Subject: test station for 300 mm probe cards

We run repair centres for probe cards and need a station that tests one card at a time before it goes back to a wafer fab: in effect a prober with its own measuring electronics. We would take 20 a year.

The cards are 305 mm across. Their upper face has 1,280 pads in eight blocks of 160, centred on a 244 mm circle. The tips lie 23 mm below that face, within a 90 mm square. Measure leakage and contact resistance on at least 1,000 channels, and read each tip's position and height to 1 µm. Press the whole array with up to 9 kN, going 1.5 mm past first touch. The contact surface must stay parallel to the card within 20 µm over 300 mm, even with the array 90 mm off its middle. The tips must be cleaned in the machine.

Cards arrive on our cart, which docks in two 24 mm slots, 440 mm apart and centred 686 mm above the floor. Its rail tops are at 984 mm. For trial touchdowns, operators bring standard closed 300 mm wafer carriers by hand, up to 8 kg each. Nobody may touch a wafer, and wafers must stay under filtered air.

With doors shut, the station may take 1.75 m in width, 2.45 m in depth and 2,000 kg. We have 230 V at 16 A and dry air at 0.6 MPa, but no vacuum line. Opening a door must stop whatever moves behind it. Loss of air or power must not drop a card or anything heavy. Our technicians must be able to reach the stage and the card's wiring without a crane.

The builder is a precision machine shop working in small series. It has no stamping presses or moulding machines, and its fitters align each station by hand.

Regards,
Test equipment purchasing

---

Coordinates are x right, y rearward and z up from the floor under the probing centre.

**1. What the card and cart fix**

The cart's rails at 984 mm, plus 4 mm of clamping lift and 10 mm of holder, put the card's upper face at 998 and its tips at 975. The worst probing load is 9 kN at 90 mm off centre, a moment of 810 N m. Spring pins of 1.1 N on 1,280 pads push back with 1.41 kN.

**2. Keeping 9 kN out of the cabinet**

One choice is to carry stage and head on the welded frame. An 80 × 80 × 4 tube taking half the load over 790 mm would bend 0.19 mm. A third of that, as a difference between two beams 954 mm apart, would use up the 20 µm over 300 mm. So the force closes through stage, card, head plate and four steel columns on one iron base. Four air mounts carry this loop, so the frame takes its weight but not the probing force.

A solid base of 960 × 1220 × 146 mm would weigh 1,230 kg, over half the allowance. The base is therefore a casting, open below, with 14 mm ribs.

**3. Wafer handling behind, not beside**

The cabinet is 1,335 mm wide and the loader bay 650 mm deep. Side by side they would need 1,985 mm, so the bay goes behind. The robot's two 215 mm links and 290 mm blade reach 720 mm from y 1030. They cannot reach the probing centre, so the chuck travels back to y 350.

**4. Travel set by looking and cleaning**

An upward camera looks through a sapphire window 195 mm ahead of the chuck's centre. A downward camera sits in the head at y 220. Bringing the window under it takes 415 mm of travel; Y has 420. The cleaning film lies 128 mm to the side. Reaching the outermost tip takes 45 + 128 − 18 = 155 mm; X has 160. Both axes use size 30 rails and 20 × 10 ball screws. Separate 0.1 µm scales on X, Y and Z keep screw errors out of the readings.

**5. A lift that resists tipping**

Three separate lifting screws could level the chuck, but would need synchronising under load. I use one central 32 × 5 screw and a guided iron ram. The 2.39 N m motor with its 4:1 belt gives 2.39 × 4 × 2π / 0.005 × 0.9 = 10.8 kN. About 60 kg of lifted parts takes 0.6 kN, leaving 10.2 kN.

Four rails carry two ball blocks each, 68 mm apart. The moment makes 810 / 0.068 / 4 = 3.0 kN per block, against a 40 kN static rating. The tips meet the chuck at 18 mm of the 20 mm stroke.

The chuck turns ±5° on a crossed roller ring, but the ring only centres it. Force passes through four 50 kN load cells and the turning plate into the ram's lapped corners.

**6. The chuck is also an electrode**

A contact pad smaller than the array would need many touches. Instead the whole array lands on a gold-plated aluminium chuck, insulated by alumina. The height at which each channel closes gives that tip's height. Two isolated posts, 1 mm across, beside the window touch bussed tips singly where these stand more than 1 mm apart. Each post sits in a 3 mm ceramic collar, flush with its top. Both stand 1 mm above their plate and 1.5 mm above the chuck, so up to 1 mm past touch nearby tips meet only ceramic, sapphire or air.

**7. Holding the card without air**

An air clamp would drop its grip when pressure fails. Four springs therefore clamp: 4 × 44.6 N/mm × 12 mm = 2.14 kN. After the pins and about 130 N of weight, 600 N seats the card. Another 4 mm of compression raises the springs to 2.85 kN. Two 63 mm cylinders give 3.43 kN at 0.55 MPa to release them.

The holder slides in through a front hatch on fixed rails. Two 8 mm pins, both on one side of centre, register the card and prevent reversed loading.

**8. Opening the head without a crane**

A lift-off head of about 330 kg would need a crane, so it hinges 60° at the rear. Its centre is about 0.49 m from the hinge, a moment of 1.6 kN m. Two 6 kN screw actuators, on a lever that never falls below 0.219 m, give at least 2.6 kN m, and hold without power.

The plate is steel with a 40 mm floor; aluminium would bow three times as much. Four air-driven bolts with 1:5 cones draw it onto the columns. At 1.08 kN each and friction of 0.175, one pulls down with 1.08 / (0.1 + 0.35) = 2.4 kN. With the head's weight that makes 12.8 kN. The card stays midway between the front and rear pairs wherever the chuck stands, so each pair sees 4.5 kN against its 6.4 kN, and the joint stays shut. The cones hold when air fails.

**9. A thousand wires across a hinge**

Eighteen switch cards of 64 channels give 1,152. A nineteenth serves the chuck and posts. They sit in two racks in the rear bay, because on the head they would add to the lifted weight. Flat ribbons cross at the hinge axis, where they bend least.

**10. Carriers loaded by hand**

A drawer with two 196 mm stages brings the carrier outside the cabinet, where it is set down from above. The port then docks it, hooks it down and opens its door. The carrier sits at 620 mm, under the deck. Two fans blow through HEPA filters above the bay, and an ejector makes the chuck's vacuum.

**11. Doors and moving weight**

Switches on hatch, loader door and head cut the stage and loader drives and vent the valves of port, head locks and lift pins. With air left on, each lock bolt could still push with 1.08 kN behind an open hatch. Only the clamp's valve has its own supply, since its springs would close without air.

The head has its own safety zone: a hold-to-run button, with pressure-sensitive edges at both sides and the front. An arm put in through the hatch lies out of these edges' reach, so the safety relay is set to stop the head as well when the hatch opens.

**Making, at 20 a year**

- Base, saddle and carriage: iron cast from foam patterns, stress-relieved and milled. Base and saddle are ground where rails bear. Foam patterns need no permanent tooling.
- Head plate and columns: machined from plate on a portal mill.
- Frame: 34 sawn tubes, welded and powder-coated.
- Covers: mostly 2 mm steel, laser-cut and folded with 2 mm inside radii. Top-cover studs float 2.5 mm each way to absorb weld scatter.
- Alignment: ground shims under columns and on load cells, so fitters correct measured gaps instead of the shop holding long tolerance chains.
- Bought: rails, screws, bearings, motors, cylinders, cameras, load cells, robot joints, pre-aligner, switchgear, filters and monitors.

**Assembly**

1. Weld the frame, fit its feet, then the electrical and air plates.
2. On the base, align Y, then X, then the lift. Grind the lift spacers.
3. Fit theta plate, cells and chuck; grind the cell shims until the chuck runs parallel to the stage.
4. Fit columns and head; grind the column shims until the card's seat is parallel to the chuck.
5. Lower the whole prober onto its mounts by four eye bolts.
6. Fit the dock, loader and racks; wire and pipe; hang the covers.
7. Calibrate at full force.

**Check against the brief**

The changes required below before release are not yet in the model: it still has the stack under the chuck that tips too much, and lacks the third fan with its filter, the clamp's venting and catch, and the lock on the port door's slide.

- Card and pads: met, eight blocks of 160 pins.
- Channels: met, 1,152. Leakage and resistance accuracy: to be tested.
- Tip readings to 1 µm: scales resolve 0.1 µm; accuracy to be tested. Heights are not shown for bussed tips 1 mm apart or less, nor for tips on the 1,280 − 1,152 = 128 pads without a channel; whether the upward camera's focus can read these has to be worked out.
- 9 kN: met, 10.2 kN. Overtravel: met, 20 − 18 − 0.11 of head bow = 1.89 mm against 1.5 mm.
- Parallel within 20 µm: to be tested with the array centred. **Missed** at 90 mm off centre, where I estimate 0.2 mrad, or 60 µm over 300 mm. Cards should be measured at the chuck's centre. Before release, the stack under the chuck must be made more than 60 / 20 = 3 times as stiff against tipping, since the ground shims' own error takes part of the 20 µm; how much more, and which part gives most, has to be worked out.
- Cleaning: met, 155 mm of 160 mm.
- Cart: met for the slots, 24 mm wide at 440 mm and 686 mm. Card transfer: to be tested, since the open hatch leaves only 23 mm below the cart's rail tops, and the fixed rails lie 0.2 mm under both the cart's rails and the lowered clamp's, which leaves a small step up.
- Carriers: met, the drawer is rated 25 kg against 8 kg. Untouched wafers: port, robot, pre-aligner and lift pins do all handling in normal running; how a wafer is recovered after a stop has to be worked out. Filtered air: fitted over the loader bay, cleanliness to be tested. **Missed** over the chuck, which has no filter above it and gets only what passes the wafer slit. Before release, a third fan with a HEPA filter must be added to blow across the chuck from the side, as the head covers it; its place and flow have to be worked out, also for the hand-over at y 350, where the rear pillars stand between the side and part of the wafer.
- Floor space: met, about 1,545 of 1,750 mm over the monitors and 2,190 of 2,450 mm over cart guides and isolator.
- Mass: estimated 1,600 to 1,750 kg; to be weighed.
- Supply: not shown. 2,500 W / 230 V = 10.9 A of 16 A holds only at a power factor of 1; the input currents of drives and power supplies must be added up before release. Air: 0.55 MPa releases the clamp. Vacuum: made on board.
- Doors: the switches stop stage, robot, load port (except its door, which can fall as below), head locks and lift pins, and the hatch's switch stops the head too. **Missed** for the card clamp, which keeps its air. Before release, it must be vented with the port. The clamp can be lowered before the hatch opens and closed after it shuts, so a catch must hold it down while hatch or head is open: without air, its springs would close on a hand. The catch's place, its release and its strength against the springs' 2.85 kN have to be worked out.
- Air and power loss: springs, cones, brakes and self-locking screws hold card, head, stage and robot; to be tested. **Missed** for the port's door: once vented, its upright air slide can let it fall up to 350 mm. Before release, that slide needs a lock that grips without air, sized for the door and all that moves with it.
- Access without a crane: met for the stage by the powered head. Not shown for the card's wiring, whose board must be lifted: the head has pads for a changer's arm, but the model has no changer. The board's mass has to be worked out, and a lifting aid added if it is too heavy to tip safely by hand.

Accepted weak spots: the head plate bows an estimated 0.11 mm at 9 kN, which the control subtracts using the load cells. The 620 mm carrier height rules out overhead delivery. The ribbons have no service loop, so the wiring board must be lifted and tipped to unplug them.

design.py (build123d, millimetres) builds the pieces and their assembly, and ends with product, the parts list, where each made piece names the folder of its shop programs. Part 1 of 10:

FILE: design.py
"""Probe card test station: a 300 mm prober with a 10 kN lift, a hinged head plate, a wafer loader and a switch matrix."""
import math
from functools import cache
from typing import NamedTuple

from build123d import *

# The origin is on the floor under the probing centre.

UP, DOWN, LEFT, RIGHT, FRONT, BACK = (0, 0, 1), (0, 0, -1), (-1, 0, 0), (1, 0, 0), (0, -1, 0), (0, 1, 0)
SIDES = (-1, 1)
CUT = Mode.SUBTRACT
T = 2  # sheet, and its inside bend radius
PITCH = {2.5: 0.45, 3: 0.5, 4: 0.7, 5: 0.8, 6: 1, 8: 1.25, 10: 1.5, 12: 1.75, 16: 2, 30: 3.5}
CLEARANCE = {2.5: 2.9, 3: 3.4, 4: 4.5, 5: 5.5, 6: 6.6, 8: 9, 10: 11, 12: 13.5, 16: 17.5}
CAP_HEAD = {2.5: (4.5, 2), 3: (5.5, 2.5), 4: (7, 3), 5: (8.5, 4), 6: (10, 5), 8: (13, 6), 10: (16, 8), 12: (18, 10), 16: (24, 14)}  # across, key
BUTTON_HEAD = {3: (5.7, 2), 4: (7.6, 2.5), 5: (9.5, 3), 6: (10.5, 4)}
CAP, BUTTON, SET, STUD = "ISO4762", "ISO7380", "ISO4026", "STUD"  # studs are pressed in flush, and their heads are coated with the panel
DOWEL_D, DOWEL_L, LEAD_IN = 8, 24, 0.8


# ---------------------------------------------------------------- patterns

def pm(half, centre=0):
    """Two places, half to each side of centre."""
    return centre - half, centre + half


def inset(span, by=2 * T):
    """A span drawn in at both ends, as a rule to what stays flat between two bends."""
    return span[0] + by, span[1] - by


def row(count, pitch, centre=0):
    return tuple(centre + (k - (count - 1) / 2) * pitch for k in range(count))


def rect(us, vs, radius=0):
    return [(us[0], vs[0], radius), (us[1], vs[0], radius), (us[1], vs[1], radius), (us[0], vs[1], radius)]


def grid(xs, ys, zs):
    xs, ys, zs = (v if isinstance(v, tuple) else (v,) for v in (xs, ys, zs))
    return [(x, y, z) for x in xs for y in ys for z in zs]


def diagonal(xs, ys, z):
    return [(x, y, z) for x, y in zip(xs, ys)]


def polar(radius, angle):
    return radius * math.cos(math.radians(angle)), radius * math.sin(math.radians(angle))


def ring(radius, count, z, start=0):
    return [(*polar(radius, start + 360 * k / count), z) for k in range(count)]


def seat(at, out, along=None):
    """A place whose z axis points out of a face."""
    return Location(Plane(origin=at, x_dir=along, z_dir=out))


def way_of(place, local=UP):
    return (place * Pos(local)).position - place.position


class Screws(NamedTuple):
    """Like screws of one joint. grip is what they pass before the thread; seats are where their heads bear."""
    m: float
    length: float
    grip: float
    seats: list
    kind: str

    @property
    def size(self):
        return f"{self.kind} M{self.m}x{self.length}"

    def on(self, *places):
        return self._replace(seats=[place * at for place in places for at in self.seats])

    def also(self, out, points):
        return self._replace(seats=self.seats + [seat(p, out) for p in points])


def screws(m, length, grip, out, points, kind=CAP):
    return Screws(m, length, grip, [seat(p, out) for p in points], kind)


# ---------------------------------------------------------------- sizes: skin

SEAM = 2
DECK_Z, SKIRT_Z, FRONT_SKIRT_Z, CORNER_SKIRT_Z, WAIST_SEAM_Z = 1060, 140, 170, 160, 476
UNDER_DECK_Z = DECK_Z - T
LEFT_X, RIGHT_X, FRONT_Y, REAR_Y = -715, 620, -720, 1385
MID_X = (LEFT_X + RIGHT_X) / 2
WING_SEAM_Y, BAY_SEAM_Y, REAR_SEAM_Y = -459, 735, 1364
SIDE_MID_Y = (WING_SEAM_Y + BAY_SEAM_Y) / 2
WRAP, LOADER_WRAP = 50, 40  # how far the side panels fold over the deck
CORNER_X, CORNER_Y, CORNER_R = 600, -700, 18
FRONT_VEE = [(403, UNDER_DECK_Z, 25), (566, 625, 100), (412, FRONT_SKIRT_Z, 25)]  # x, z, radius
WING_VEE = [(-513, DECK_Z, 25), (-668, 625, 100), (-488, SKIRT_Z, 25)]  # y, z, radius
OPENING_X, OPENING_FRONT_Y, OPENING_REAR_Y = 475, -465, 725
HATCH_X, HATCH_Z, HATCH_Y, HATCH_R, DOOR_GAP = 309, 805, -570, 25, 3
VENT_ROWS, VENT_COLUMNS, VENT_ROW_PITCH, VENT_PITCH, VENT_SLOT, VENT_Z = 16, 20, 11.5, 49, (38, 5), 315
PORT_HOLE_Y, PORT_HOLE_Z, PORT_HOLE_D = 1090, (348, 730), 120
LOADER_Y = 1030
DOOR_Y, DOOR_Z = pm(240, LOADER_Y), (575, 1005)  # loader door
HINGE_STANDOFF, LATCH_W, LATCH_INSET, LATCH_TRAVEL = 7, 28, 35, 8
HATCH_OPEN, DOOR_OPEN = 90, 180  # the loader door folds right back, clear of the hands on a carrier
HATCH_AXIS = (0, FRONT_Y - HINGE_STANDOFF, HATCH_Z - DOOR_GAP / 2)
DOOR_AXIS = (LEFT_X - HINGE_STANDOFF, DOOR_Y[1] + DOOR_GAP / 2, sum(DOOR_Z) / 2)
HINGES = [Pos(x, 0, 0) * seat(HATCH_AXIS, LEFT, UP) for x in pm(228)] + [Pos(0, 0, z) * seat(DOOR_AXIS, UP, FRONT) for z in pm(140)]
LATCHES = [seat((s * (HATCH_X - LATCH_INSET), -632, DECK_Z), UP, (s, 0, 0)) for s in SIDES] + [seat((LEFT_X, DOOR_Y[0] + LATCH_INSET, DOOR_AXIS[2]), LEFT, FRONT)]
CART_X, CART_Z, CHEEK_X, CHEEK_H, CHEEK_REACH, CHEEK_LEAD = pm(220), 686, 23, 134, 45, (7, 16)
BUTTON_RECESS, SWITCH_RECESS = ((476, 545), (977, 1037)), ((501, 545), (877, 957))  # x, z
RECESS_Y = CORNER_Y + 15
START_AT, HEAD_BUTTON_AT = (513, RECESS_Y, 1008), (524, RECESS_Y, 918)
STOP_AT, STOP_TRAVEL = (-596, -497, DECK_Z), 4
HOOD_X, HOOD_Y, HOOD_Z, HOOD_BLOCK_W = (-657, 428), (833, 1305), 1203, 82
HOOD_BLOCK_X = (HOOD_X[0] + T + HOOD_BLOCK_W / 2, HOOD_X[1] - T - HOOD_BLOCK_W / 2)
HOOD_FOOT_X = (HOOD_X[0] - 6, HOOD_X[1] + 6)
DIVIDER_X, FAN_BOX_X, FAN_BOX_Z, PREFILTER_T = -85, ((-570, -102), (-68, 341)), 1094, 8
FAN_X, FAN_Y, INTAKE_Y, FILTER_W, FILTER_H = (-336, 136), 1070, 1140, 360, 44
MONITOR_W, MONITOR_H, MONITOR_T, MONITOR_GAP, MONITOR_YAW, MONITOR_TILT = 355, 222, 28, 20, 17, 10
POST_AT = (-577, -392, 1155)
POST_FOOT = Pos(POST_AT) * Rot(0, 0, MONITOR_YAW) * Rot(-MONITOR_TILT, 0, 0)
MONITORS = [POST_FOOT * Pos(12.5 - MONITOR_W / 2, -17.5, 9 + MONITOR_H / 2 + k * (MONITOR_H + MONITOR_GAP)) for k in (0, 1)]  # middle of each back
UPRIGHT_X = -546
POST_HOLES = (60, 300)  # for the monitors' cables

# ---------------------------------------------------------------- sizes: frame

TUBE, TUBE_WALL, BEAM, BEAM_WALL, TOP_RAIL_W, PANEL_DEPTH = 40, 3, 80, 4, 60, 30
BEAM_Z = SKIRT_Z + T + BEAM / 2
BEAM_TOP = BEAM_Z + BEAM / 2
SILL_Z = FRONT_SKIRT_Z + T + TUBE / 2
TOP_RAIL_Z, MID_RAIL_Z = UNDER_DECK_Z - TUBE / 2, 460
POST_TOP = UNDER_DECK_Z - TUBE
POST_X = (LEFT_X + PANEL_DEPTH + TUBE / 2, RIGHT_X - PANEL_DEPTH - TUBE / 2)
TOP_RAIL_X = (POST_X[0] + 10, POST_X[1] - 10)
FRONT_POST_Y, POST_Y, HATCH_POST_X = FRONT_Y + PANEL_DEPTH + TUBE / 2, (-440, BAY_SEAM_Y, REAR_Y - T - TUBE / 2), 345
BEAM_X, CROSS_Y, TOP_CROSS_Y = 395, (-420, 534, REAR_Y - T - BEAM / 2), (-540, 765, POST_Y[2])
FRONT_FOOT_Y, FOOT_W, FOOT_T = -490, 130, 10
FEET = grid(pm(BEAM_X), FRONT_FOOT_Y, 0) + grid(pm(473), CROSS_Y[1], 0) + grid(pm(300, MID_X), CROSS_Y[2], 0)
MOUNTS = grid(pm(BEAM_X), CROSS_Y[:2], BEAM_TOP)
MOUNT_PAD_W, MOUNT_PAD_T, MOUNT_H, MONITOR_PAD_T = 160, 12, 90, 10
COVER_FLOAT, WASHER_NUT_D = 2.5, 18  # each way, for the scatter of the weldment
CLEAT_Z, CORNER_CLEAT_Z = (300, 980), (300, 830)
CLEATS = [seat(Vector(x, y, z) + Vector(out) * TUBE / 2, out, along) for x, y, zs, out, along in (
    (-HATCH_POST_X, FRONT_POST_Y, CLEAT_Z[1:], LEFT, FRONT), (HATCH_POST_X, FRONT_POST_Y, CLEAT_Z[1:], RIGHT, FRONT),
    (POST_X[0], FRONT_POST_Y, CLEAT_Z, BACK, LEFT), (POST_X[1], FRONT_POST_Y + CORNER_Y - FRONT_Y, CORNER_CLEAT_Z, LEFT, FRONT),
    (POST_X[0], POST_Y[1], CLEAT_Z[1:], BACK, LEFT), (POST_X[0], POST_Y[2], CLEAT_Z[1:], FRONT, LEFT)) for z in zs]

# ---------------------------------------------------------------- sizes: stages

BASE_X, BASE_Y, BASE_Z, BASE_TOP = 480, (-520, 700), BEAM_TOP + MOUNT_PAD_T + MOUNT_H, 470
X_TRAVEL, Y_TRAVEL, Z_TRAVEL, THETA_TRAVEL, PIN_TRAVEL = (-160, 160), (-160, 420), 20, 5, 12
TOUCHDOWN, HANDOVER_Y = 18, 350  # the lift at which the bare chuck meets the tips, with the rest for overdrive; where the robot meets the chuck
GUIDE_H, GUIDE_W, RAIL_W, RAIL_PITCH, SHOULDER_H, LEDGE_W = 45, 60, 28, 80, 4, 15  # size 30 guide, and the datum edge that it lies against
AXIS_H = 32  # of a ball screw over its seat
PAD_Z = BASE_TOP + 4
SLING_POINTS = grid(pm(195), (-482, 662), PAD_Z)  # four M16 eye bolts of 700 kg lift the prober; the slings rise ahead of the head and between the deck ties
Y_RAIL_X, Y_RAIL_MID, Y_RAIL_L, Y_RAIL_Z = 250, sum(Y_TRAVEL) / 2, 960, PAD_Z + 21
SADDLE_X, SADDLE_Y, SADDLE_Z = 365, 180, Y_RAIL_Z + GUIDE_H
SADDLE_TOP = SADDLE_Z + 49
X_RAIL_Y, X_RAIL_L, X_RAIL_Z = 140, 680, SADDLE_TOP + 21
CARRIAGE_X, CARRIAGE_Z = 170, X_RAIL_Z + GUIDE_H
CARRIAGE_TOP = CARRIAGE_Z + 40
XY_LEAD, Z_LEAD, Y_SCREW_L, X_SCREW_L, SCALE_OFFSET = 10, 5, 690, 430, 110
NIP, BUFFER_L, BUFFER_SEAT = 0.5, 24, 27  # each fixed bearing stands so far out of its bore, so that its cap clamps it
NUTS = [Pos(0, 0, PAD_Z + AXIS_H) * Rot(0, 0, 90), Pos(-60, -60, SADDLE_TOP + AXIS_H)]  # Y, X; each x axis points at its motor
DRIVES = [at * Pos(travel[1] + 60, 0, 0) for at, travel in zip(NUTS, (Y_TRAVEL, X_TRAVEL))]
TAILS = [DRIVES[0] * Pos(-Y_SCREW_L, 0, 0), DRIVES[1] * Pos(-X_SCREW_L, 0, 0)]
ALONG_X = Rot(0, 90, 0)
COUPLINGS = [at * ALONG_X * Pos(0, 0, 32) * Rot(0, 0, 90) for at in DRIVES]
XY_MOTORS = [at * Pos(80, 0, 0) * Rot(0, -90, 0) * Rot(0, 0, turn) for at, turn in zip(DRIVES, (180, 0))]
Y_RAILS = [Pos(x, Y_RAIL_MID, Y_RAIL_Z) * Rot(0, 0, 90) for x in pm(Y_RAIL_X)]
X_RAILS = [Pos(0, y, X_RAIL_Z) for y in pm(X_RAIL_Y)]
Y_BLOCKS = [Pos(p) * Rot(0, 0, 90) for p in grid(pm(Y_RAIL_X), pm(X_RAIL_Y), Y_RAIL_Z)]
X_BLOCKS = [Pos(p) for p in grid(pm(110), pm(X_RAIL_Y), X_RAIL_Z)]
BUFFERS = [at for tail, head in zip(TAILS, DRIVES) for at in (tail * seat((6, 0, 0), RIGHT), head * seat((-6, 0, 0), LEFT))]  # round the screws, in line with their thrust
RAM_HALF, RAM_H, RAM_Z, Z_RAIL_Y = 85, 130, CARRIAGE_TOP + 7, 55
RAM_TOP = RAM_Z + RAM_H
Z_RAIL_L, Z_BLOCK_PITCH, SPACER_T = 155, 68, 2.6  # two short blocks on each rail take an off-centre touchdown as a couple
Z_RAILS = [seat((s * RAM_HALF, y, CARRIAGE_TOP + 3 + Z_RAIL_L / 2), (s, 0, 0), UP) for s in SIDES for y in pm(Z_RAIL_Y)]
Z_BLOCKS = [at * Pos(up, 0, 0) for at in Z_RAILS for up in row(2, Z_BLOCK_PITCH, Z_TRAVEL / 2)]
Z_WALL_X, Z_WALL_Y, Z_STOP_Z, Z_SCALE_X, Z_READER_Z = (RAM_HALF + GUIDE_H + SPACER_T, RAM_HALF + GUIDE_H + 35), 110, 790, 68, 780
Z_WALL_TOP, Z_RIB_X, Z_RIB_Y, Z_RIB_TOP = CARRIAGE_TOP + 145, RAM_HALF + SHOULDER_H + 1, 22, Z_STOP_Z + 24
PULLEY_Z, PULLEY_W, Z_NUT_Z, Z_MOTOR_Y, Z_TEETH = 704, 26, 742, 168, (20, 80)  # HTD 5M
PULLEY_D = tuple(round(5 * teeth / math.pi - 1.14, 1) for teeth in Z_TEETH)
Z_MOTOR = seat((0, Z_MOTOR_Y, Z_NUT_Z), DOWN, RIGHT)
Z_NIPPLE, Z_NIPPLE_L = seat((0, -RAM_HALF, Z_NUT_Z + 46), FRONT, RIGHT), 84  # stands out of the optics shelf, toward the hatch
THETA_Z, THETA_ARM = RAM_TOP + 22, 135
THETA_STROKE = 2 * THETA_ARM * math.tan(math.radians(THETA_TRAVEL))
THETA_DRIVE = Pos(0, -THETA_ARM, RAM_TOP)
CELL_Z, CELL_H, CELL_D, CELL_X = THETA_Z + 19.5, 22, 44, 70
CELLS = grid(pm(CELL_X), pm(CELL_X), CELL_Z)  # each stands over a corner of the ram; 10 kN at the wafer's rim presses one with 10 kN, or takes 5 of its 15 kN of preload
THETA_PLUNGER = seat((5, -THETA_ARM, THETA_Z + 10), RIGHT, UP)  # holds the slider's pin against one flank of the fork
CELL_SHIM_T = 3
CHUCK_BASE_Z = CELL_Z + CELL_H + CELL_SHIM_T
INSULATOR_Z = CHUCK_BASE_Z + 20.5
CHUCK_Z, CHUCK_D = INSULATOR_Z + 8, 305  # wafer chuck 300
CHUCK_TOP = CHUCK_Z + 30
SPIDER_Z, PIN_R, WASHER_T = CELL_Z + 4, 30, 1.6
# The whole array lands only on the wired chuck, over the load cells. Posts, window and film stand 0.7 above a wafer on it, and 43 or more outside its edge.
CHECK_TOP = CHUCK_TOP + 1.5
WINDOW_Y, OPTICS_Z, CHECK_Z, POST_OFFSET, CLEANING_X = -195, 900, CHECK_TOP - 10, 8.9, 128  # the film lies an array's width from the posts
POST_LEAD_Z, KNEE_Y, KNEE_Z = 925, -165, 760
VACUUM_GROOVES, GALLERY_Z, CHUCK_FLAT = (45, 70, 95, 120, 140), CHUCK_TOP - 8, 151
CHAIN_R, CHAIN_W, CHAIN_H, CHAIN_EAR, CHAIN_FLANGE, CHAIN_YOKE, TRAY_T = 75, 72, 35, 50, 8, 3, 3
Y_CHAIN_RUNS, X_CHAIN_RUNS = (245, 85), (105, 100)  # straight lengths, below and above
Y_CHAIN_X, TRAY_Y, TRAY_Z = -328, (-294, -SADDLE_Y), SADDLE_Z + 20
CHAINS = [Pos(Y_CHAIN_X, -190, PAD_Z) * Rot(0, 0, -90), Pos(-70, sum(TRAY_Y) / 2, TRAY_Z)]  # fixed ends; each x axis points at the bend
CHAIN_ENDS = [at * Pos(low - high, 0, 2 * CHAIN_R + CHAIN_H + CHAIN_YOKE) for at, (low, high) in zip(CHAINS, (Y_CHAIN_RUNS, X_CHAIN_RUNS))]
CHAIN_LANES, CHAIN_TIE = row(3, 21), -45  # power, air and signals lie apart, and are tied this far behind each mouth

# ---------------------------------------------------------------- sizes: head and dock

HEAD_X, HEAD_Y, HEAD_Z, HEAD_FLOOR, HEAD_TOP, RECESS_X = 445, (-455, 460), 1000, 1040, 1058, 398
HEAD_AXIS, HEAD_OPEN = (0, 490, 1033), 60
COLUMN_X, COLUMN_W, COLUMN_Y, PILLAR_Y = 418, 60, -415, (380, 700)
COLUMN_IN, COLUMN_OUT = pm(COLUMN_W / 2, COLUMN_X)
COLUMN_Z, COLUMN_HALF, COLUMN_FOOT, PILLAR_TOE = PAD_Z + SPACER_T, 45, 85, 42  # the columns stand on fitted shims
TIE_Y, DECK_REAR_Y, BAR_Y, EAR_X, RIM_X = (532, 706), 721, (-418, 444), 363, 421
GUARD_X, GUARD_Y, GUARD_LIP = 328, TIE_Y[0] - 15, 20
TRIM_Y, TRIM_W, TRIM_TOP = (OPENING_FRONT_Y + 5, DECK_REAR_Y), OPENING_X - 5 - COLUMN_OUT, DECK_Z - 8
# The white strips round the head are switching edges: whatever the head presses on them stops it
SIDE_EDGE, FRONT_EDGE = (TRIM_Y[1] - TRIM_Y[0], TRIM_W, 10), (2 * OPENING_X, 16, 4)  # long, wide, high
SIDE_EDGES = [seat((x, sum(TRIM_Y) / 2, TRIM_TOP), UP, BACK) for x in pm(COLUMN_OUT + TRIM_W / 2)]
FRONT_EDGE_AT = Pos(0, OPENING_FRONT_Y - FRONT_EDGE[1] / 2, DECK_Z)
RIM_PADS = grid(pm(RIM_X), (-140, 20), HEAD_TOP)
FLOOR_POCKETS, FLOOR_POCKET_H = (((302, 385), (-225, -105)), ((325, 385), (77, 93))), 4  # in the head plate, ahead of and behind each dock locator
LOCK_Z, LOCK_D, LOCK_TRAVEL, LUG_X = 945, 20, 30, 371
LOCK_Y = (COLUMN_Y, -COLUMN_Y)  # even about the probing centre: the head stays level under load, and its hinge takes none
LOCKS = [seat((s * COLUMN_OUT, y, LOCK_Z), (-s, 0, 0), UP) for y in LOCK_Y for s in SIDES]
LUGS = [seat((s * LUG_X, y, HEAD_Z), UP, (s, 0, 0)) for y in LOCK_Y for s in SIDES]
LOCK_NAMES = [f"{where} {side} lock" for where in ("front", "rear") for side in ("left", "right")]
LOCKED, UNLOCKED = (dict.fromkeys(LOCK_NAMES, travel) for travel in (0, LOCK_TRAVEL))
LOCK_TIP, LOCK_CONE, LOCK_TAPER = COLUMN_W + LOCK_TRAVEL, 24, 1 / 5  # 1080 N on the cone draws the head on its column with 2.4 kN, and it holds without air
LOCK_DRAW, LOCK_SPARE, LOCK_HALF = 0.3, 5, 32  # the bush's axis lies so far over the bolt's; stroke that is left when the cone bears
CLEVIS_H, CLEVIS_HALF, JACK_FOOT_Y, JACK_HEAD_Y = 35, 25, 150, 240
JACK_FOOT_Z, JACK_HEAD_Z = PAD_Z + CLEVIS_H, HEAD_Z - CLEVIS_H
JACK_SLOT, JACK_SPARE = 3, 2  # the rods only push: once the head is down they run on in their slotted eyes
JACK_WAY = Vector(0, JACK_HEAD_Y - JACK_FOOT_Y, JACK_HEAD_Z - JACK_FOOT_Z)
JACK_STROKE = (Vector(HEAD_AXIS) + (Vector(0, JACK_HEAD_Y, JACK_HEAD_Z) - Vector(HEAD_AXIS)).rotate(Axis.X, -HEAD_OPEN) - Vector(0, JACK_FOOT_Y, JACK_FOOT_Z)).length - JACK_WAY.length
JACKS = [seat((x, JACK_FOOT_Y, JACK_FOOT_Z), JACK_WAY, RIGHT) for x in pm(COLUMN_X)]
CLEVISES = [Pos(x, JACK_FOOT_Y, PAD_Z) for x in pm(COLUMN_X)] + [seat((x, JACK_HEAD_Y, HEAD_Z), DOWN, RIGHT) for x in pm(COLUMN_X)]
CLEVIS_PINS = [seat((s * (COLUMN_X + CLEVIS_HALF), y, z), (-s, 0, 0), BACK) for y, z in ((JACK_FOOT_Y, JACK_FOOT_Z), (JACK_HEAD_Y, JACK_HEAD_Z)) for s in SIDES]
CLIP_AT, HINGE_PIN_L, HINGE_BUSH_D, HINGE_BUSH_L = 2 * CLEVIS_HALF + 0.2, 75, 26.04, 30
HINGE_PIN_D, JOURNAL_D = 20.04, 19.88  # pressed in, the bush's bore of 20 closes by 0.03 and leaves 0.09 of play
HINGE_PINS = [seat((s * (COLUMN_IN + HINGE_BUSH_L - 1), *HEAD_AXIS[1:]), (-s, 0, 0), BACK) for s in SIDES]
CAMERA_Y, CAMERA_ROOF, CAMERA_FLOOR, GAUGE_X = 220, HEAD_Z + 20, HEAD_Z - 18, 35  # wafer camera reaches the whole wafer, and both it and the height gauge reach the tip camera's window
LAMP_AT = (-190, TIE_Y[0], HEAD_Z)
LENSES = [seat((-14.8, WINDOW_Y, OPTICS_Z), LEFT, UP), seat((-16, CAMERA_Y, HEAD_Z), LEFT, FRONT)]  # through their prisms they focus on the window, and on a wafer 6 under the tips
CLAMP_X, CLAMP_Y, CLAMP_TRAVEL, CLAMP_FLOOR = 218, 150, 4, 1008
CLAMP_BORE, CLAMP_D, CLAMP_SPARE = 63, 73, 1  # the pistons have stroke to spare when the card meets the tower
HOSE_POCKETS, HOSE_POCKET_H = [rect(pm(35, x), pm(13), 12) for x in pm(CLAMP_X + CLAMP_D / 2 + 30)], 26  # for the hoses of the clamp cylinders
# Four springs of 44.6 N/mm pull with 2140 N: 1410 N for 1280 spring pins of 1.1 N, 130 N of weight, and 600 N that seat the card. Released they give 2850 N
SPRING_D, SPRING_WIRE, SPRING_COILS, SPRING_FREE, SPRING_L = 32, 4.5, 4.5, 56, 44
SPRING_POCKET, POST_D, POST_HOLE = SPRING_D + 6, 12, 13.5  # the posts hang free in their holes, and the cylinders' rods guide the carrier
CLAMP_POSTS = grid(pm(CLAMP_X), pm(CLAMP_Y), CLAMP_FLOOR)
CARD_D, CARD_TOP, HOLDER_X, HOLDER_Y, HOLDER_Z = 305, 998, 200, 170, 988
CARRIER_FRONT_Y, HOLDER_FLOAT = HEAD_Y[0] + 5, 0.5  # the holder floats on the carrier's rails until the guide pins take the card
LOADING_Y, LOADING_Z, LOADING_HALF = (FRONT_Y + 8, HEAD_Y[0] - 3), 962, 15  # fixed rails lead from the hatch to the lowered carrier
LOADING_BAR_Y, LOADING_BAR_Z, LOADING_SCREW_X = (COLUMN_Y - COLUMN_HALF - 30, COLUMN_Y - COLUMN_HALF), (LOADING_Z - 28, LOADING_Z + 2), COLUMN_X - 10
GUIDE_PIN_D, GUIDE_PINS = 8, grid(54, pm(124), CARD_TOP)  # both on one side, so that a card fits one way only
RING_R, RING_FLAT, RING_TOP, TOWER_D, MOTHER_T = 325, 290, 1060, 290, 2
HEAD_BORE, PIN_BLOCK_R, PIN_ROWS, PIN_COLUMNS = TOWER_D + 1, 122, 8, 20
PIN_BLOCKS = [Rot(0, 0, 45 * k) * Pos(PIN_BLOCK_R, 0, CARD_TOP) for k in range(8)]
DOCK_X, DOCK_Y, DOCK_Z, DOCK_FLANGE_Z, DOCK_TOP = 280, 345, RING_TOP + MOTHER_T, 1078, 1090
BANK_X, BANK_Y, BANK_COUNT, BANK_PITCH = (125, 228), 308, 18, 33.5
RIBBON_X, RIBBON_Y, RIBBON_Z, STACKER_X = (128, 225), (198, 342), HEAD_FLOOR - 14, 40  # ribbons and stacking connectors on the motherboard
CENTRE_Z, RELAY_Y, RELAY_Z, DOCK_BAR_X, DOCK_BAR_Y, BACKING_D = 1086, 238, 1083, 92, 218, 60
DOCK_LEGS, DOCK_POSTS = grid(pm(266), pm(328), HEAD_FLOOR), grid(pm(266), row(3, 130), RING_TOP)
DOCK_PADS, DOCK_GUIDES = grid(pm(132), pm(327), DOCK_TOP), [(84, -114, DOCK_TOP), (-84, 114, DOCK_TOP)]
INTERLOCKS = [seat((-200, TOP_CROSS_Y[0] - 20, TOP_RAIL_Z - 2), FRONT, RIGHT), seat((-670, 900, POST_TOP), DOWN, BACK), seat((COLUMN_X, COLUMN_Y + 45, 968), BACK, LEFT)]
INTERLOCK_MAGNETS = [seat((-200, HATCH_Y - 20, UNDER_DECK_Z), DOWN, RIGHT), INTERLOCKS[1] * seat((0, 0, 31), DOWN, RIGHT), seat((COLUMN_X, COLUMN_Y + 62, HEAD_Z), DOWN, RIGHT)]

# ---------------------------------------------------------------- sizes: loader and electrics

FLOOR_Z = BEAM_TOP + 15
FOUP_X, FOUP_Z, FOUP_STROKE = -440, 620, 70  # load port, set low to stay under the deck
PORT_X, PORT_Z = FOUP_X + 166, FOUP_Z + 166.5  # port door
PORT_PLATE_X = (PORT_X + 1, PORT_X + 13)
FOUP_PINS = [(FOUP_X + 80, y, FOUP_Z) for y in pm(115, LOADER_Y)] + [(FOUP_X - 120, LOADER_Y, FOUP_Z)]
KEYS = [seat((PORT_X + 20, y, PORT_Z), LEFT, UP) for y in pm(129, LOADER_Y)]
DOOR_PINS = [(PORT_X, LOADER_Y - 70, FOUP_Z + 271.5), (PORT_X, LOADER_Y + 70, FOUP_Z + 61.5)]
DRAWER_X, DRAWER_H, DRAWER_STAGE = (-190, 106), 26, 196  # two stages bring the undocked carrier wholly outside the cabinet
DRAWER_SECTIONS = ((40, 46, 0, 6, 12), (52, 57, 2, 12, 18), (66, 66, 7, 18, DRAWER_H))  # half widths of foot and head; underside, step and top
DRAWER = Pos(FOUP_X, LOADER_Y, FOUP_Z - 12 - DRAWER_H)
LOADING = {"door latch": LATCH_TRAVEL, "loader door": DOOR_OPEN, "carrier dock": FOUP_STROKE}
SHELF_Z, PORT_LEG_X, HOOK_Z = FOUP_Z - 42 - DRAWER_H, -595, FOUP_Z - 24
ROBOT_X, ROBOT_Z, ROBOT_TRAVEL, LINK_L, LINK_H, SHOULDER_ANGLE, BLADE_REACH, MAST_Y = 75, 843, (-310, 15), 215, 56, 25, 290, 1330


class Slide(NamedTuple):
    """A bought guided slide along its x axis, between two end caps."""
    stroke: float
    carriage: float
    width: float
    height: float

    @property
    def half(self):
        return (self.stroke + self.carriage) / 2 + 16

    @property
    def feet(self):
        return screws(5, 25, 17, UP, grid(pm(self.half - 8), pm(self.width / 2 - 8), 17))

    @property
    def top(self):
        return screws(5, 12, 5, UP, grid(pm(15), pm(12), self.height + 5))


DOCK_SLIDE, DROP_SLIDE, PULL_SLIDE = Slide(FOUP_STROKE, 100, 100, 30), Slide(350, 70, 40, 30), Slide(45, 50, 40, 30)
ROBOT_SLIDE = Slide(ROBOT_TRAVEL[1] - ROBOT_TRAVEL[0], 90, 86, 46)
OPENER_Y, OPENER_Z = LOADER_Y + 214, 790
DOCK_CARRIAGE, DROP_CARRIAGE = Pos(FOUP_X, LOADER_Y, SHELF_Z), seat((PORT_PLATE_X[1], OPENER_Y, OPENER_Z - 50), RIGHT, UP)
PULL_CARRIAGE, ROBOT_CARRIAGE = Pos(-188, OPENER_Y, OPENER_Z), seat((ROBOT_X, MAST_Y, ROBOT_Z - 80), FRONT, UP)
DOCK_BODY, DROP_BODY = DOCK_CARRIAGE * Pos(-FOUP_STROKE / 2, 0, 0), DROP_CARRIAGE * Pos(-DROP_SLIDE.stroke / 2, 0, 0)
PULL_BODY, ROBOT_BODY = PULL_CARRIAGE * Pos(PULL_SLIDE.stroke / 2, 0, 0), ROBOT_CARRIAGE * Pos(sum(ROBOT_TRAVEL) / 2, 0, 0)
NEXT_JOINT = Pos(LINK_L, 0, LINK_H + 2)
SHOULDER = Pos(ROBOT_X, LOADER_Y, ROBOT_Z + 2) * Rot(0, 0, SHOULDER_ANGLE)
ELBOW = SHOULDER * NEXT_JOINT * Rot(0, 0, 180 - 2 * SHOULDER_ANGLE)
WRIST = ELBOW * NEXT_JOINT * Rot(0, 0, 90 + SHOULDER_ANGLE)
ARM_SERVOS = [Pos(SHOULDER.position), SHOULDER * NEXT_JOINT, ELBOW * NEXT_JOINT]
ARM_BORE, LID_Z, LID_T, PAD_T = 12, LINK_H - 3.5, 1.5, 1  # the leads run through the servos
WAFER_PADS = grid(BLADE_REACH + 85, pm(52.5), 3) + [(BLADE_REACH - 100, 0, 3)]
POD_SENSOR = seat((PORT_PLATE_X[0], LOADER_Y - 200, FOUP_Z + 60), RIGHT, UP)
POD_HOOK = seat((FOUP_X + 128, LOADER_Y - 5, HOOK_Z), BACK, RIGHT)  # swings up into the docked carrier's front retaining recess
MAPPER = seat((PORT_PLATE_X[1] + 2, LOADER_Y, PORT_Z + 169.5), RIGHT, FRONT)  # looks over the carried door, and passes all 25 slots 76 from the wafers as it drops
MAPPER_L, MAPPER_T, DOOR_T, DOOR_ARM_H, KEY_PROUD = 24, 8, 20, 30, 10  # the pins enter the carrier's door before the keys
DOOR_SEAT = seat((PORT_PLATE_X[0] + 1, LOADER_Y - 129, MAPPER.position.Z), RIGHT)  # a dowel in the port plate carries the far side of the shut door
DOOR_POCKETS = (((-170, 55), (-141, -27)), ((85, 170), (-141, -27)), (pm(102), (-19, 26)), ((-170, -85), (71, 121)), ((-55, 170), (71, 121)))  # y and z from the door's middle
MAST_TOP, ALIGNER_L, ALIGNER_WAFER_Z = ROBOT_Z + 20, 185, 95
ALIGNER = Pos(ROBOT_X, LOADER_Y, MAST_TOP + 10) * Pos(*polar(255, 130)) * Rot(0, 0, 30)  # on its spindle's axis; its far end lies over the mast
RACK_X, RACK_Y, RACK_BAR_Y = POST_X[1] - TUBE / 2, 1045, 240
CAGE_Z, CAGE_DEPTH, SLOT_PITCH, SLOT_COUNT = (378, 723), 174.5, 40.64, 10  # 19 inch, 6U, 8 HP slots
CAGES = [Pos(RACK_X, RACK_Y, z) for z in CAGE_Z]
CAGE_SLOTS = [Pos(0, y, 0) for y in row(SLOT_COUNT, SLOT_PITCH)]
SLOTS = [cage * slot for cage in CAGES for slot in CAGE_SLOTS]
EUROCARD, CARD_Y = (160, 233.4, 1.6), -16
DIN41612_PITCH, DIN41612_INSET, DIN41612_RISE = 133.35, 7.84, 3.85  # between a card's two connectors; their middle row from its edge and over its face
DIN41612_SOCKET, PLUG_HOLES = (8.5, 85, 11.5), grid(-5.08, pm(44.45), 0)  # IEC 60603-2 type C
BACKPLANE_SCREW_Y, DIN41612_HOLE, SOCKET_X = row(3, 160), 2.85, row(SLOT_COUNT, SLOT_PITCH, CARD_Y + EUROCARD[2] + DIN41612_RISE)
CHUCK_SOCKET_Y = 185  # on the backplane, for the chuck's return and the contact posts
CARD_IN_SLOT, BACKPLANE_IN_CAGE = seat((-EUROCARD[0] / 2 - 2, CARD_Y, 0), BACK, RIGHT), seat((-CAGE_DEPTH - 2, 0, 0), RIGHT, BACK)
BUS_PLUG, CHANNEL_PLUG = (Pos(DIN41612_INSET - EUROCARD[0] / 2, y, EUROCARD[2]) for y in pm(DIN41612_PITCH / 2))
PLATE_X, PLATE_Y, PLATE_Z = -522, (POST_Y[0] + TUBE / 2, POST_Y[1] - TUBE / 2), (245, 940)  # face of the electrical plate
DIN_Y, DIN_Z, DUCT_Z, DUCT_L, DUCT_DEPTH, DRIVE_Z = -20, (310, 550), (415, 665), 740, 120, 825
DUCT_SLOTS = row(24, 30, DIN_Y)
MAINS_LANE, DC_LANE, BUS_LANE, STAGE_LANE, BAY_LANE, OUTER_LANE, DECK_LANE = row(7, -15, -63)  # each loom and its terminals lie so far off the plate


class Case(NamedTuple):
    """Like units on the electrical plate."""
    width: float
    height: float
    depth: float
    ys: tuple
    z: float
    lugs: tuple = ()

    @property
    def feet(self):
        return grid(0, self.lugs, pm(self.height / 2 + 8))


CASES = {
    "Safety relay": Case(112.5, 100, 135, (-320,), DIN_Z[0]), "Motion controller": Case(200, 100, 135, (-125,), DIN_Z[0]), "Force amplifier": Case(108, 90, 90, (40,), DIN_Z[0]),
    "Fuse block": Case(160, 90, 105, (175,), DIN_Z[0]), "Mains filter": Case(50, 100, 75, (325,), DIN_Z[0]),
    "Terminal strip": Case(156, 60, 60, (-275,), DIN_Z[1]), "Power supply": Case(85, 125, 130, (-125, -5), DIN_Z[1]), "Contactor": Case(45, 78, 95, (145, 85), DIN_Z[1]),
    "Circuit breaker": Case(36, 85, 75, (205, 265), DIN_Z[1]), "Motor fuse block": Case(45, 90, 105, (325,), DIN_Z[1]),
    "Servo drive": Case(55, 160, 130, (115, -335, -245), DRIVE_Z, (0,)), "Small axis drive": Case(200, 160, 100, (-95,), DRIVE_Z, (0,)),
    "Jack drive": Case(50, 160, 100, (40,), DRIVE_Z, (0,)),
    "Computer": Case(260, 220, 85, (530,), 740, pm(100))}
AIR_X, AIR_PLATE_Y = POST_X[1] - TUBE / 2, (345, 690)
REGULATOR_AT, MANIFOLD_AT, EJECTOR_AT = (AIR_X, 640, 328), (AIR_X, 460, 360), (AIR_X, 430, 255)
ISOLATOR_AT, GLAND_AT, AIR_INLET_AT = (-540, REAR_Y, 390), (-540, REAR_Y, 290), (480, REAR_Y, 290)

# ---------------------------------------------------------------- sizes: sockets of the bought units


class Port(NamedTuple):
    """A socket, fitting, lead or row of terminals on a unit's face."""
    by: str
    at: tuple
    out: tuple
    row: tuple = BACK


def edge(unit, x, out, by, **ports):
    """Like ports on the top or bottom of a unit on the electrical plate, each at its y."""
    return {name: Port(by, (x, y, out[2] * CASES[unit].height / 2), out) for name, y in ports.items()}


TERMINAL_PITCH = 6
ROUND_SOCKETS = {"M8": (8, 5.5, 7), "M12": (12, 9, 9), "M17": (17, 14, 10), "lead": (7, 3, 3),
                 "hose 4": (8, 4, 8), "hose 6": (10, 6, 9), "hose 8": (13, 8, 11), "cartridge": (8, 4, 0)}  # outside, bore, rise
FLAT_SOCKETS = {"RJ45": (12, 9), "USB-A": (12.5, 5.2), "USB-C": (8.4, 2.6), "JST GH 3": (5.2, 4.4), "Micro-Fit 2x2": (7, 7), "Micro-Fit 2x4": (13, 7),
                **{f"pluggable {pitch} {ways}": (pitch * ways, 8) for pitch in (3.81, 5.08) for ways in (2, 3, 4, 6)}}
TWIN = ("front A", "front B", "rear A", "rear B")
VALVES = {"left_lock": TWIN, "right_lock": TWIN, "pins": "AB", "clamp": ("left", "right"),  # each with its outlets
          "dump": "", "dock": "AB", "hook": "AB", "drop": "AB", "pull": "AB", "key": TWIN}  # the dump valve feeds all but the clamp's, which has its own supply
VALVE_INPUTS = {"clamps": 6, "keys": 6, "mapper": 3, "hook": 3, "drop": 3, "pull": 3}  # ways of the sensors' sockets
VALVE_Y = row(len(VALVES), 16)
PORTS = {
    "Mains filter": {"line": Port("screw 3", (MAINS_LANE, 25, -10), BACK, UP)} | edge("Mains filter", MAINS_LANE, UP, "screw 3", load=0),
    "Circuit breaker": edge("Circuit breaker", MAINS_LANE, DOWN, "screw 2", line=0) | edge("Circuit breaker", MAINS_LANE, UP, "screw 2", load=0),
    "Contactor": edge("Contactor", MAINS_LANE, UP, "screw 2", top=0) | edge("Contactor", MAINS_LANE, DOWN, "screw 2", bottom=0)
    | edge("Contactor", DC_LANE, UP, "screw 2", dc_top=0) | edge("Contactor", DC_LANE, DOWN, "screw 4", dc_bottom=0),
    "Power supply": edge("Power supply", MAINS_LANE, UP, "screw 3", mains=0) | edge("Power supply", DC_LANE, DOWN, "screw 2", output=0)
    | edge("Power supply", DC_LANE, DOWN, "screw 1", bond=-30),
    "Terminal strip": edge("Terminal strip", MAINS_LANE, UP, "screw 3", drive2=-60, drive3=-30, drive1=0) | edge("Terminal strip", MAINS_LANE, UP, "screw 3", feed=60)
    | edge("Terminal strip", MAINS_LANE, DOWN, "screw 1", plate=-60, earth=60) | edge("Terminal strip", DC_LANE, DOWN, "screw 1", control=0, motors=30),
    "Fuse block": edge("Fuse block", DC_LANE, UP, "screw 2", feed=-60, relay=-30, controller=0, amplifier=30, computer=60)
    | edge("Fuse block", BAY_LANE, UP, "pluggable 3.81 2", cage1=-30, cage2=0, fan1=30, fan2=60),
    "Safety relay": edge("Safety relay", DC_LANE, UP, "screw 3", supply=-45) | edge("Safety relay", DC_LANE, UP, "screw 5", contactors=-15)
    | edge("Safety relay", DC_LANE, UP, "screw 4", drives=15) | edge("Safety relay", BAY_LANE, UP, "pluggable 3.81 4", door=45)
    | edge("Safety relay", OUTER_LANE, UP, "pluggable 3.81 4", stop=-44, start=-22, button=0, hatch=22, head=44)
    | edge("Safety relay", DC_LANE, UP, "pluggable 3.81 4", jacks=45) | edge("Safety relay", DECK_LANE, UP, "pluggable 3.81 2", dump=45)
    | edge("Safety relay", DECK_LANE, UP, "pluggable 3.81 4", front_edge=-45, left_edge=-15, right_edge=15),
    "Motion controller": edge("Motion controller", DC_LANE, UP, "pluggable 3.81 3", supply=-60) | edge("Motion controller", BUS_LANE, UP, "RJ45", host=30, bus_out=90)
    | edge("Motion controller", STAGE_LANE, UP, "Micro-Fit 2x4", y_scale=-90, x_scale=-60, z_scale=-30) | edge("Motion controller", STAGE_LANE, UP, "pluggable 3.81 3", tip_light=0, pins=60)
    | edge("Motion controller", BAY_LANE, UP, "pluggable 3.81 3", pod=60, dock=90) | edge("Motion controller", OUTER_LANE, UP, "pluggable 3.81 3", left_lock=-90, right_lock=-60)
    | edge("Motion controller", DECK_LANE, UP, "pluggable 3.81 4", wafer_light=-60, lamp=-30, gauge=0, ejector=30, pressure=60)
    | edge("Motion controller", DECK_LANE, UP, "pluggable 3.81 6", rear_locks=-87) | edge("Motion controller", DECK_LANE, UP, "Micro-Fit 2x2", valves=90),
    "Force amplifier": edge("Force amplifier", DC_LANE, UP, "pluggable 3.81 2", supply=-15) | edge("Force amplifier", BUS_LANE, UP, "RJ45", bus_in=-15, bus_out=15)
    | edge("Force amplifier", STAGE_LANE, UP, "pluggable 3.81 4", cell1=-45, cell2=-15, cell3=15, cell4=45),
    "Servo drive": edge("Servo drive", MAINS_LANE, DOWN, "pluggable 5.08 3", mains=0) | edge("Servo drive", DC_LANE, DOWN, "pluggable 3.81 4", control=0)
    | edge("Servo drive", BUS_LANE, DOWN, "RJ45", bus_out=-7.5, bus_in=7.5) | edge("Servo drive", -105, UP, "M17 8", motor=14),
    "Motor fuse block": edge("Motor fuse block", DC_LANE, DOWN, "screw 2", feed=0) | edge("Motor fuse block", DC_LANE, UP, "screw 4", outputs=0),
    "Jack drive": edge("Jack drive", DC_LANE, DOWN, "screw 2", supply=15) | edge("Jack drive", DC_LANE, DOWN, "pluggable 3.81 4", control=-15)
    | edge("Jack drive", BUS_LANE, DOWN, "RJ45", bus_out=-15, bus_in=15) | edge("Jack drive", -85, UP, "M17 8", left_jack=-13, right_jack=13),
    "Small axis drive": edge("Small axis drive", DC_LANE, DOWN, "screw 4", supply=60) | edge("Small axis drive", DC_LANE, DOWN, "pluggable 3.81 4", control=0)
    | edge("Small axis drive", BUS_LANE, DOWN, "RJ45", bus_out=-90, bus_in=30) | edge("Small axis drive", -85, UP, "M12 8", theta=-90)
    | edge("Small axis drive", -85, UP, "M17 8", lift=45) | edge("Small axis drive", -85, UP, "M12 4", aligner=-45, arm=90),
    "Computer": edge("Computer", DC_LANE, DOWN, "pluggable 5.08 2", supply=-115) | edge("Computer", BUS_LANE, DOWN, "RJ45", controller=-98) | edge("Computer", STAGE_LANE, DOWN, "RJ45", tip_camera=-80)
    | edge("Computer", STAGE_LANE, DOWN, "USB-A", meter=-10) | edge("Computer", -30, UP, "USB-C", monitor1=-110, monitor2=-85) | edge("Computer", -60, UP, "RJ45", wafer_camera=110),
    "Isolator block": {"line": Port("screw 3", (-24, 0, 44), LEFT), "load": Port("screw 3", (0, 0, 55), UP), "earth": Port("screw 1", (0, 24, 40), BACK, RIGHT),
                       "panel": Port("screw 1", (0, -24, 40), FRONT, RIGHT)},
    "Stage motor": {"cable": Port("M17 8", (0, -12, -122), FRONT, RIGHT)},
    "Lift motor": {"cable": Port("M17 8", (-40, 0, -100), LEFT)},
    "Scale reader": {"cable": Port("lead", (-18, SCALE_OFFSET, 28), LEFT)},
    "Z reader": {"cable": Port("lead", (Z_SCALE_X - 9, Z_WALL_Y, Z_READER_Z), LEFT)},
    "Theta actuator": {"cable": Port("M8 8", (95, -21, 21), FRONT, RIGHT)},
    "Load cell": {"cable": Port("lead", (-21.5, 0, 14), LEFT)},
    "Pin cylinder": {"A": Port("hose 4", (-4.5, -24, -20), UP), "B": Port("hose 4", (4.5, -24, -20), UP), "reeds": Port("JST GH 3", (0, -32, -20), UP, RIGHT)},
    "Microscope lens": {"light": Port("lead", (-43, 0, 70), UP)},
    "Wafer lens": {"light": Port("lead", (-43, 0, 58), UP)},
    "Tip camera": {"cable": Port("RJ45", (0, 14.5, 28), BACK, RIGHT)},
    "Wafer camera": {"cable": Port("RJ45", (0, 0, 42), UP, RIGHT)},
    "Height gauge": {"cable": Port("lead", (2, 0, 35.5), RIGHT)},
    "Stage lamp": {"cable": Port("lead", (-110, -9, 5), FRONT, RIGHT)},
    "Lock cylinder": {name: Port(by, (-LOCK_HALF, 0, z), LEFT) for name, by, z in (("A", "hose 4", -13), ("B", "hose 4", -54), ("reeds", "lead", -34))},
    "Head actuator": {"cable": Port("lead", (0, -95, 70), FRONT, RIGHT)},
    "Clamp cylinder": {"A": Port("cartridge", (CLAMP_D / 2, 0, 10), RIGHT), "reeds": Port("JST GH 3", (CLAMP_D / 2, 0, 3.5), RIGHT)},
    "Air mount": {"P": Port("hose 4", (0, -69, 45), FRONT, RIGHT)},
    "Air regulator": {"inlet": Port("hose 8", (26, 25, 12), BACK, RIGHT), "outlet": Port("hose 8", (12, -25, 12), FRONT, RIGHT), "switch": Port("lead", (40, -25, -15), FRONT, RIGHT)},
    "Valve manifold": {f"{name} {side}": Port("hose 4", (x, y, 35), UP) for (name, sides), y in zip(VALVES.items(), VALVE_Y) for side, x in zip(sides, (7, 16, 29, 38))}
    | {f"{name} sensor": Port(f"pluggable 3.81 {ways}", (35, y, 35), UP, RIGHT) for (name, ways), y in zip(VALVE_INPUTS.items(), VALVE_Y[3:])}
    | {f"mount{k}": Port("hose 4", (13, -89, z), FRONT, RIGHT) for k, z in enumerate(row(4, 16), 1)}
    | {"P": Port("hose 8", (12, 89, -20), BACK, RIGHT), "ejector": Port("hose 6", (12, -10, -35), DOWN)}
    | {name: Port("lead", (38, VALVE_Y[-1] + 7.5, z), BACK, RIGHT) for name, z in (("cable", 25), ("dump", 12))},
    "Vacuum ejector": {"P": Port("hose 6", (12, 20, 15), UP), "V": Port("hose 4", (13, -39, 8), FRONT, RIGHT), "cable": Port("lead", (32, 39, 0), BACK, RIGHT)},
    "Dock slide": {name: Port(by, (-DOCK_SLIDE.half, y, 14), LEFT) for name, by, y in (("A", "hose 4", 0), ("B", "hose 4", 14), ("reeds", "lead", -20))},
    "Drop slide": {name: Port("hose 4", (-DROP_SLIDE.half, y, 20), LEFT) for name, y in zip("AB", pm(4.5))} | {"sensor": Port("lead", (-DROP_SLIDE.half, 0, 10), LEFT)},
    "Pull slide": {name: Port("hose 4", (x, PULL_SLIDE.width / 2, 10), BACK, RIGHT) for name, x in zip("AB", pm(PULL_SLIDE.half - 8))}
    | {"reeds": Port("lead", (PULL_SLIDE.half - 8, PULL_SLIDE.width / 2, 20), BACK, RIGHT)},
    "Key actuator": {name: Port("hose 4", (4, y, -27), RIGHT) for name, y in zip("AB", pm(4.5))} | {"reeds": Port("lead", (17.5, 0, -12), RIGHT)},
    "Hook actuator": {name: Port(by, (x, 0, -34), DOWN) for name, by, x in (("A", "hose 4", -10), ("reeds", "lead", 0), ("B", "hose 4", 10))},
    "Mapping sensor": {"cable": Port("lead", (-5.5, 0, MAPPER_L - 3.6), LEFT)},
    "Aligner": {"cable": Port("M8 4", (ALIGNER_L, 0, 30), RIGHT)},
    "Pod sensor": {"cable": Port("lead", (0, 0, 45), UP)},
    "Robot lift": {"cable": Port("M17 8", (-ROBOT_SLIDE.half - 100, 30, 31), BACK, RIGHT)},

    "Arm servo": {"in": Port("Micro-Fit 2x2", (-29, 0, -46), LEFT), "out": Port("Micro-Fit 2x2", (22, 0, -50), LEFT)},
    "Fan": {"cable": Port("lead", (60, -90, -5), FRONT, RIGHT)},
    "Monitor": {"cable": Port("USB-C", (100, 0, -80), BACK, RIGHT)},
    "Stop switch": {"contacts": Port("screw 4", (0, 0, 32), DOWN)},
    "Start button": {"contacts": Port("M8 4", (0, 0, -36), DOWN)},
    "Head button": {"contacts": Port("M8 4", (0, 0, -28), DOWN)},
    "Interlock switch": {"cable": Port("lead", (-18, 0, 6.5), LEFT)},
    "Side edge": {"cable": Port("lead", (460, 0, 0), DOWN)},
    "Front edge": {"cable": Port("lead", (15 - OPENING_X, -2, 0), DOWN)},
}
UNITS = {name: [Pos(PLATE_X, y, case.z) for y in case.ys] for name, case in CASES.items()} | {
    "Isolator block": [seat(ISOLATOR_AT, FRONT, UP) * Pos(0, 0, T)], "Stage motor": XY_MOTORS, "Lift motor": [Z_MOTOR], "Scale reader": NUTS, "Z reader": [Pos()],
    "Theta actuator": [THETA_DRIVE], "Load cell": [Pos(at) * Rot(0, 0, turn) for at, turn in zip(CELLS, (160, 90, 20, 90))], "Pin cylinder": [Pos(0, 0, THETA_Z)],
    "Microscope lens": LENSES[:1], "Wafer lens": LENSES[1:],
    "Tip camera": [LENSES[0] * Pos(0, 0, 80) * Rot(0, 0, 180)], "Wafer camera": [LENSES[1] * Pos(0, 0, 80)], "Height gauge": [Pos(GAUGE_X, CAMERA_Y, CAMERA_FLOOR - 2)],
    "Stage lamp": [seat(LAMP_AT, DOWN, RIGHT)], "Lock cylinder": LOCKS, "Head actuator": JACKS, "Clamp cylinder": [seat((x, 0, CLAMP_FLOOR), UP, (x, 0, 0)) for x in pm(CLAMP_X)],
    "Air mount": [seat(at, UP, (at[1], 0, 0)) for at in MOUNTS], "Air regulator": [Pos(REGULATOR_AT)], "Valve manifold": [Pos(MANIFOLD_AT)], "Vacuum ejector": [Pos(EJECTOR_AT)],
    "Dock slide": [DOCK_BODY], "Drop slide": [DROP_BODY], "Pull slide": [PULL_BODY], "Key actuator": KEYS, "Pod sensor": [POD_SENSOR], "Robot lift": [ROBOT_BODY], "Arm servo": ARM_SERVOS,
    "Hook actuator": [POD_HOOK], "Mapping sensor": [MAPPER], "Aligner": [ALIGNER],
    "Fan": [Pos(x, INTAKE_Y, FAN_BOX_Z - T) for x in FAN_X], "Monitor": MONITORS, "Stop switch": [Pos(STOP_AT)], "Start button": [seat(START_AT, FRONT)],
    "Head button": [seat(HEAD_BUTTON_AT, FRONT)], "Interlock switch": INTERLOCKS, "Side edge": SIDE_EDGES, "Front edge": [FRONT_EDGE_AT]}

# ---------------------------------------------------------------- sizes: cable ways

BULKHEAD_Y, PAN_Z, LOOM_PLATE_Z = TOP_CROSS_Y[1] - TUBE / 2 - T, BEAM_TOP + T, RAM_TOP - 15
GROMMET_HOLE, FAN_GROMMET_HOLE, TIE_MOUNT_H = 56, 16, 5
MAINS_PASS, BAY_PASS, PORT_PASS, ROBOT_PASS, SUPPLY_PASS = (Vector(x, BULKHEAD_Y, z) for x, z in ((-565, 300), (-565, DUCT_Z[0]), (-133, 290), (-55, 400), (296, 280)))
STAGE_PASS, AIR_PASS = Vector(PLATE_X, 450, 520), Vector(AIR_X - T, 595, 404)
GROMMETS = [seat(at, BACK) for at in (MAINS_PASS, BAY_PASS, PORT_PASS, ROBOT_PASS, SUPPLY_PASS)] + [seat(at, RIGHT) for at in (STAGE_PASS, AIR_PASS)]
FAN_PASSES = [(x + 165, 850, UNDER_DECK_Z) for x in FAN_X]
TIE_MOUNTS = {  # name: the copy that it is bonded to, and its place
    "lift power front": ("Lift wall-1", seat((-Z_WALL_X[1], -95, 738), LEFT, BACK)), "lift power rear": ("Lift wall-1", seat((-Z_WALL_X[1], 70, 738), LEFT, BACK)),
    "readers": ("Lift wall-1", seat((-Z_WALL_X[1], -40, 710), LEFT, BACK)), "z reader": ("Lift wall-1", seat((-Z_WALL_X[1], 70, 710), LEFT, BACK)),
    "head": ("Head plate-1", seat((-335, 410, HEAD_Z), DOWN, BACK)),
    "opener": ("Opener bracket-1", seat((-165, OPENER_Y + 20, OPENER_Z - 6), BACK, UP)),
    "robot": ("Robot bracket-1", seat((ROBOT_X - 38, MAST_Y - ROBOT_SLIDE.height - 9, ROBOT_Z - 100), LEFT, UP)),
    "robot shoulder": ("Robot bracket-1", seat((48, 1150, ROBOT_Z - 30), DOWN, BACK)),
    "port riser": ("Port plate-1", seat((PORT_PLATE_X[0], 1250, 450), LEFT, UP)), "port loop": ("Port plate-1", seat((sum(PORT_PLATE_X) / 2, LOADER_Y + 235, 610), BACK, UP)),
    "mast foot": ("Robot mast-1", seat((ROBOT_X + 60, MAST_Y + 30, 400), RIGHT, UP)), "mast top": ("Robot mast-1", seat((ROBOT_X + 60, MAST_Y + 30, 790), RIGHT, UP)),
    "mast loop": ("Robot mast-1", seat((ROBOT_X - 60, MAST_Y + 30, 640), LEFT, UP)),
    "pillar rear": ("Rear pillar-2", seat((COLUMN_OUT, 645, 560), RIGHT, BACK)), "pillar front": ("Rear pillar-2", seat((COLUMN_OUT, 395, 560), RIGHT, BACK)),
    "left lock": ("Rear pillar-1", seat((-COLUMN_OUT, 645, 740), LEFT, BACK)), "right lock": ("Rear pillar-2", seat((COLUMN_OUT, 645, 740), RIGHT, BACK))}
RIBBON_MID, RIBBON_PITCH, RIBBON_COUNT, RIBBON_CLAMP_H = sum(RIBBON_X) / 2, 1.25, 9, 13.5
RIBBON_LAYERS = row(RIBBON_COUNT + 1, RIBBON_PITCH, RIBBON_CLAMP_H / 2)
RIBBON_SLACK = 296  # free length over the hinge
HEADER_Y = row(RIBBON_COUNT + 1, BANK_PITCH / 3, row(BANK_COUNT, BANK_PITCH)[-2] + BANK_PITCH / 3)
RIBBON_TRAY_X, RIBBON_TRAY_Y, RIBBON_TRAY_Z, TIE_WINDOW_Z = 334, 796, 994, (HEAD_Z + 8, HEAD_FLOOR + 6)
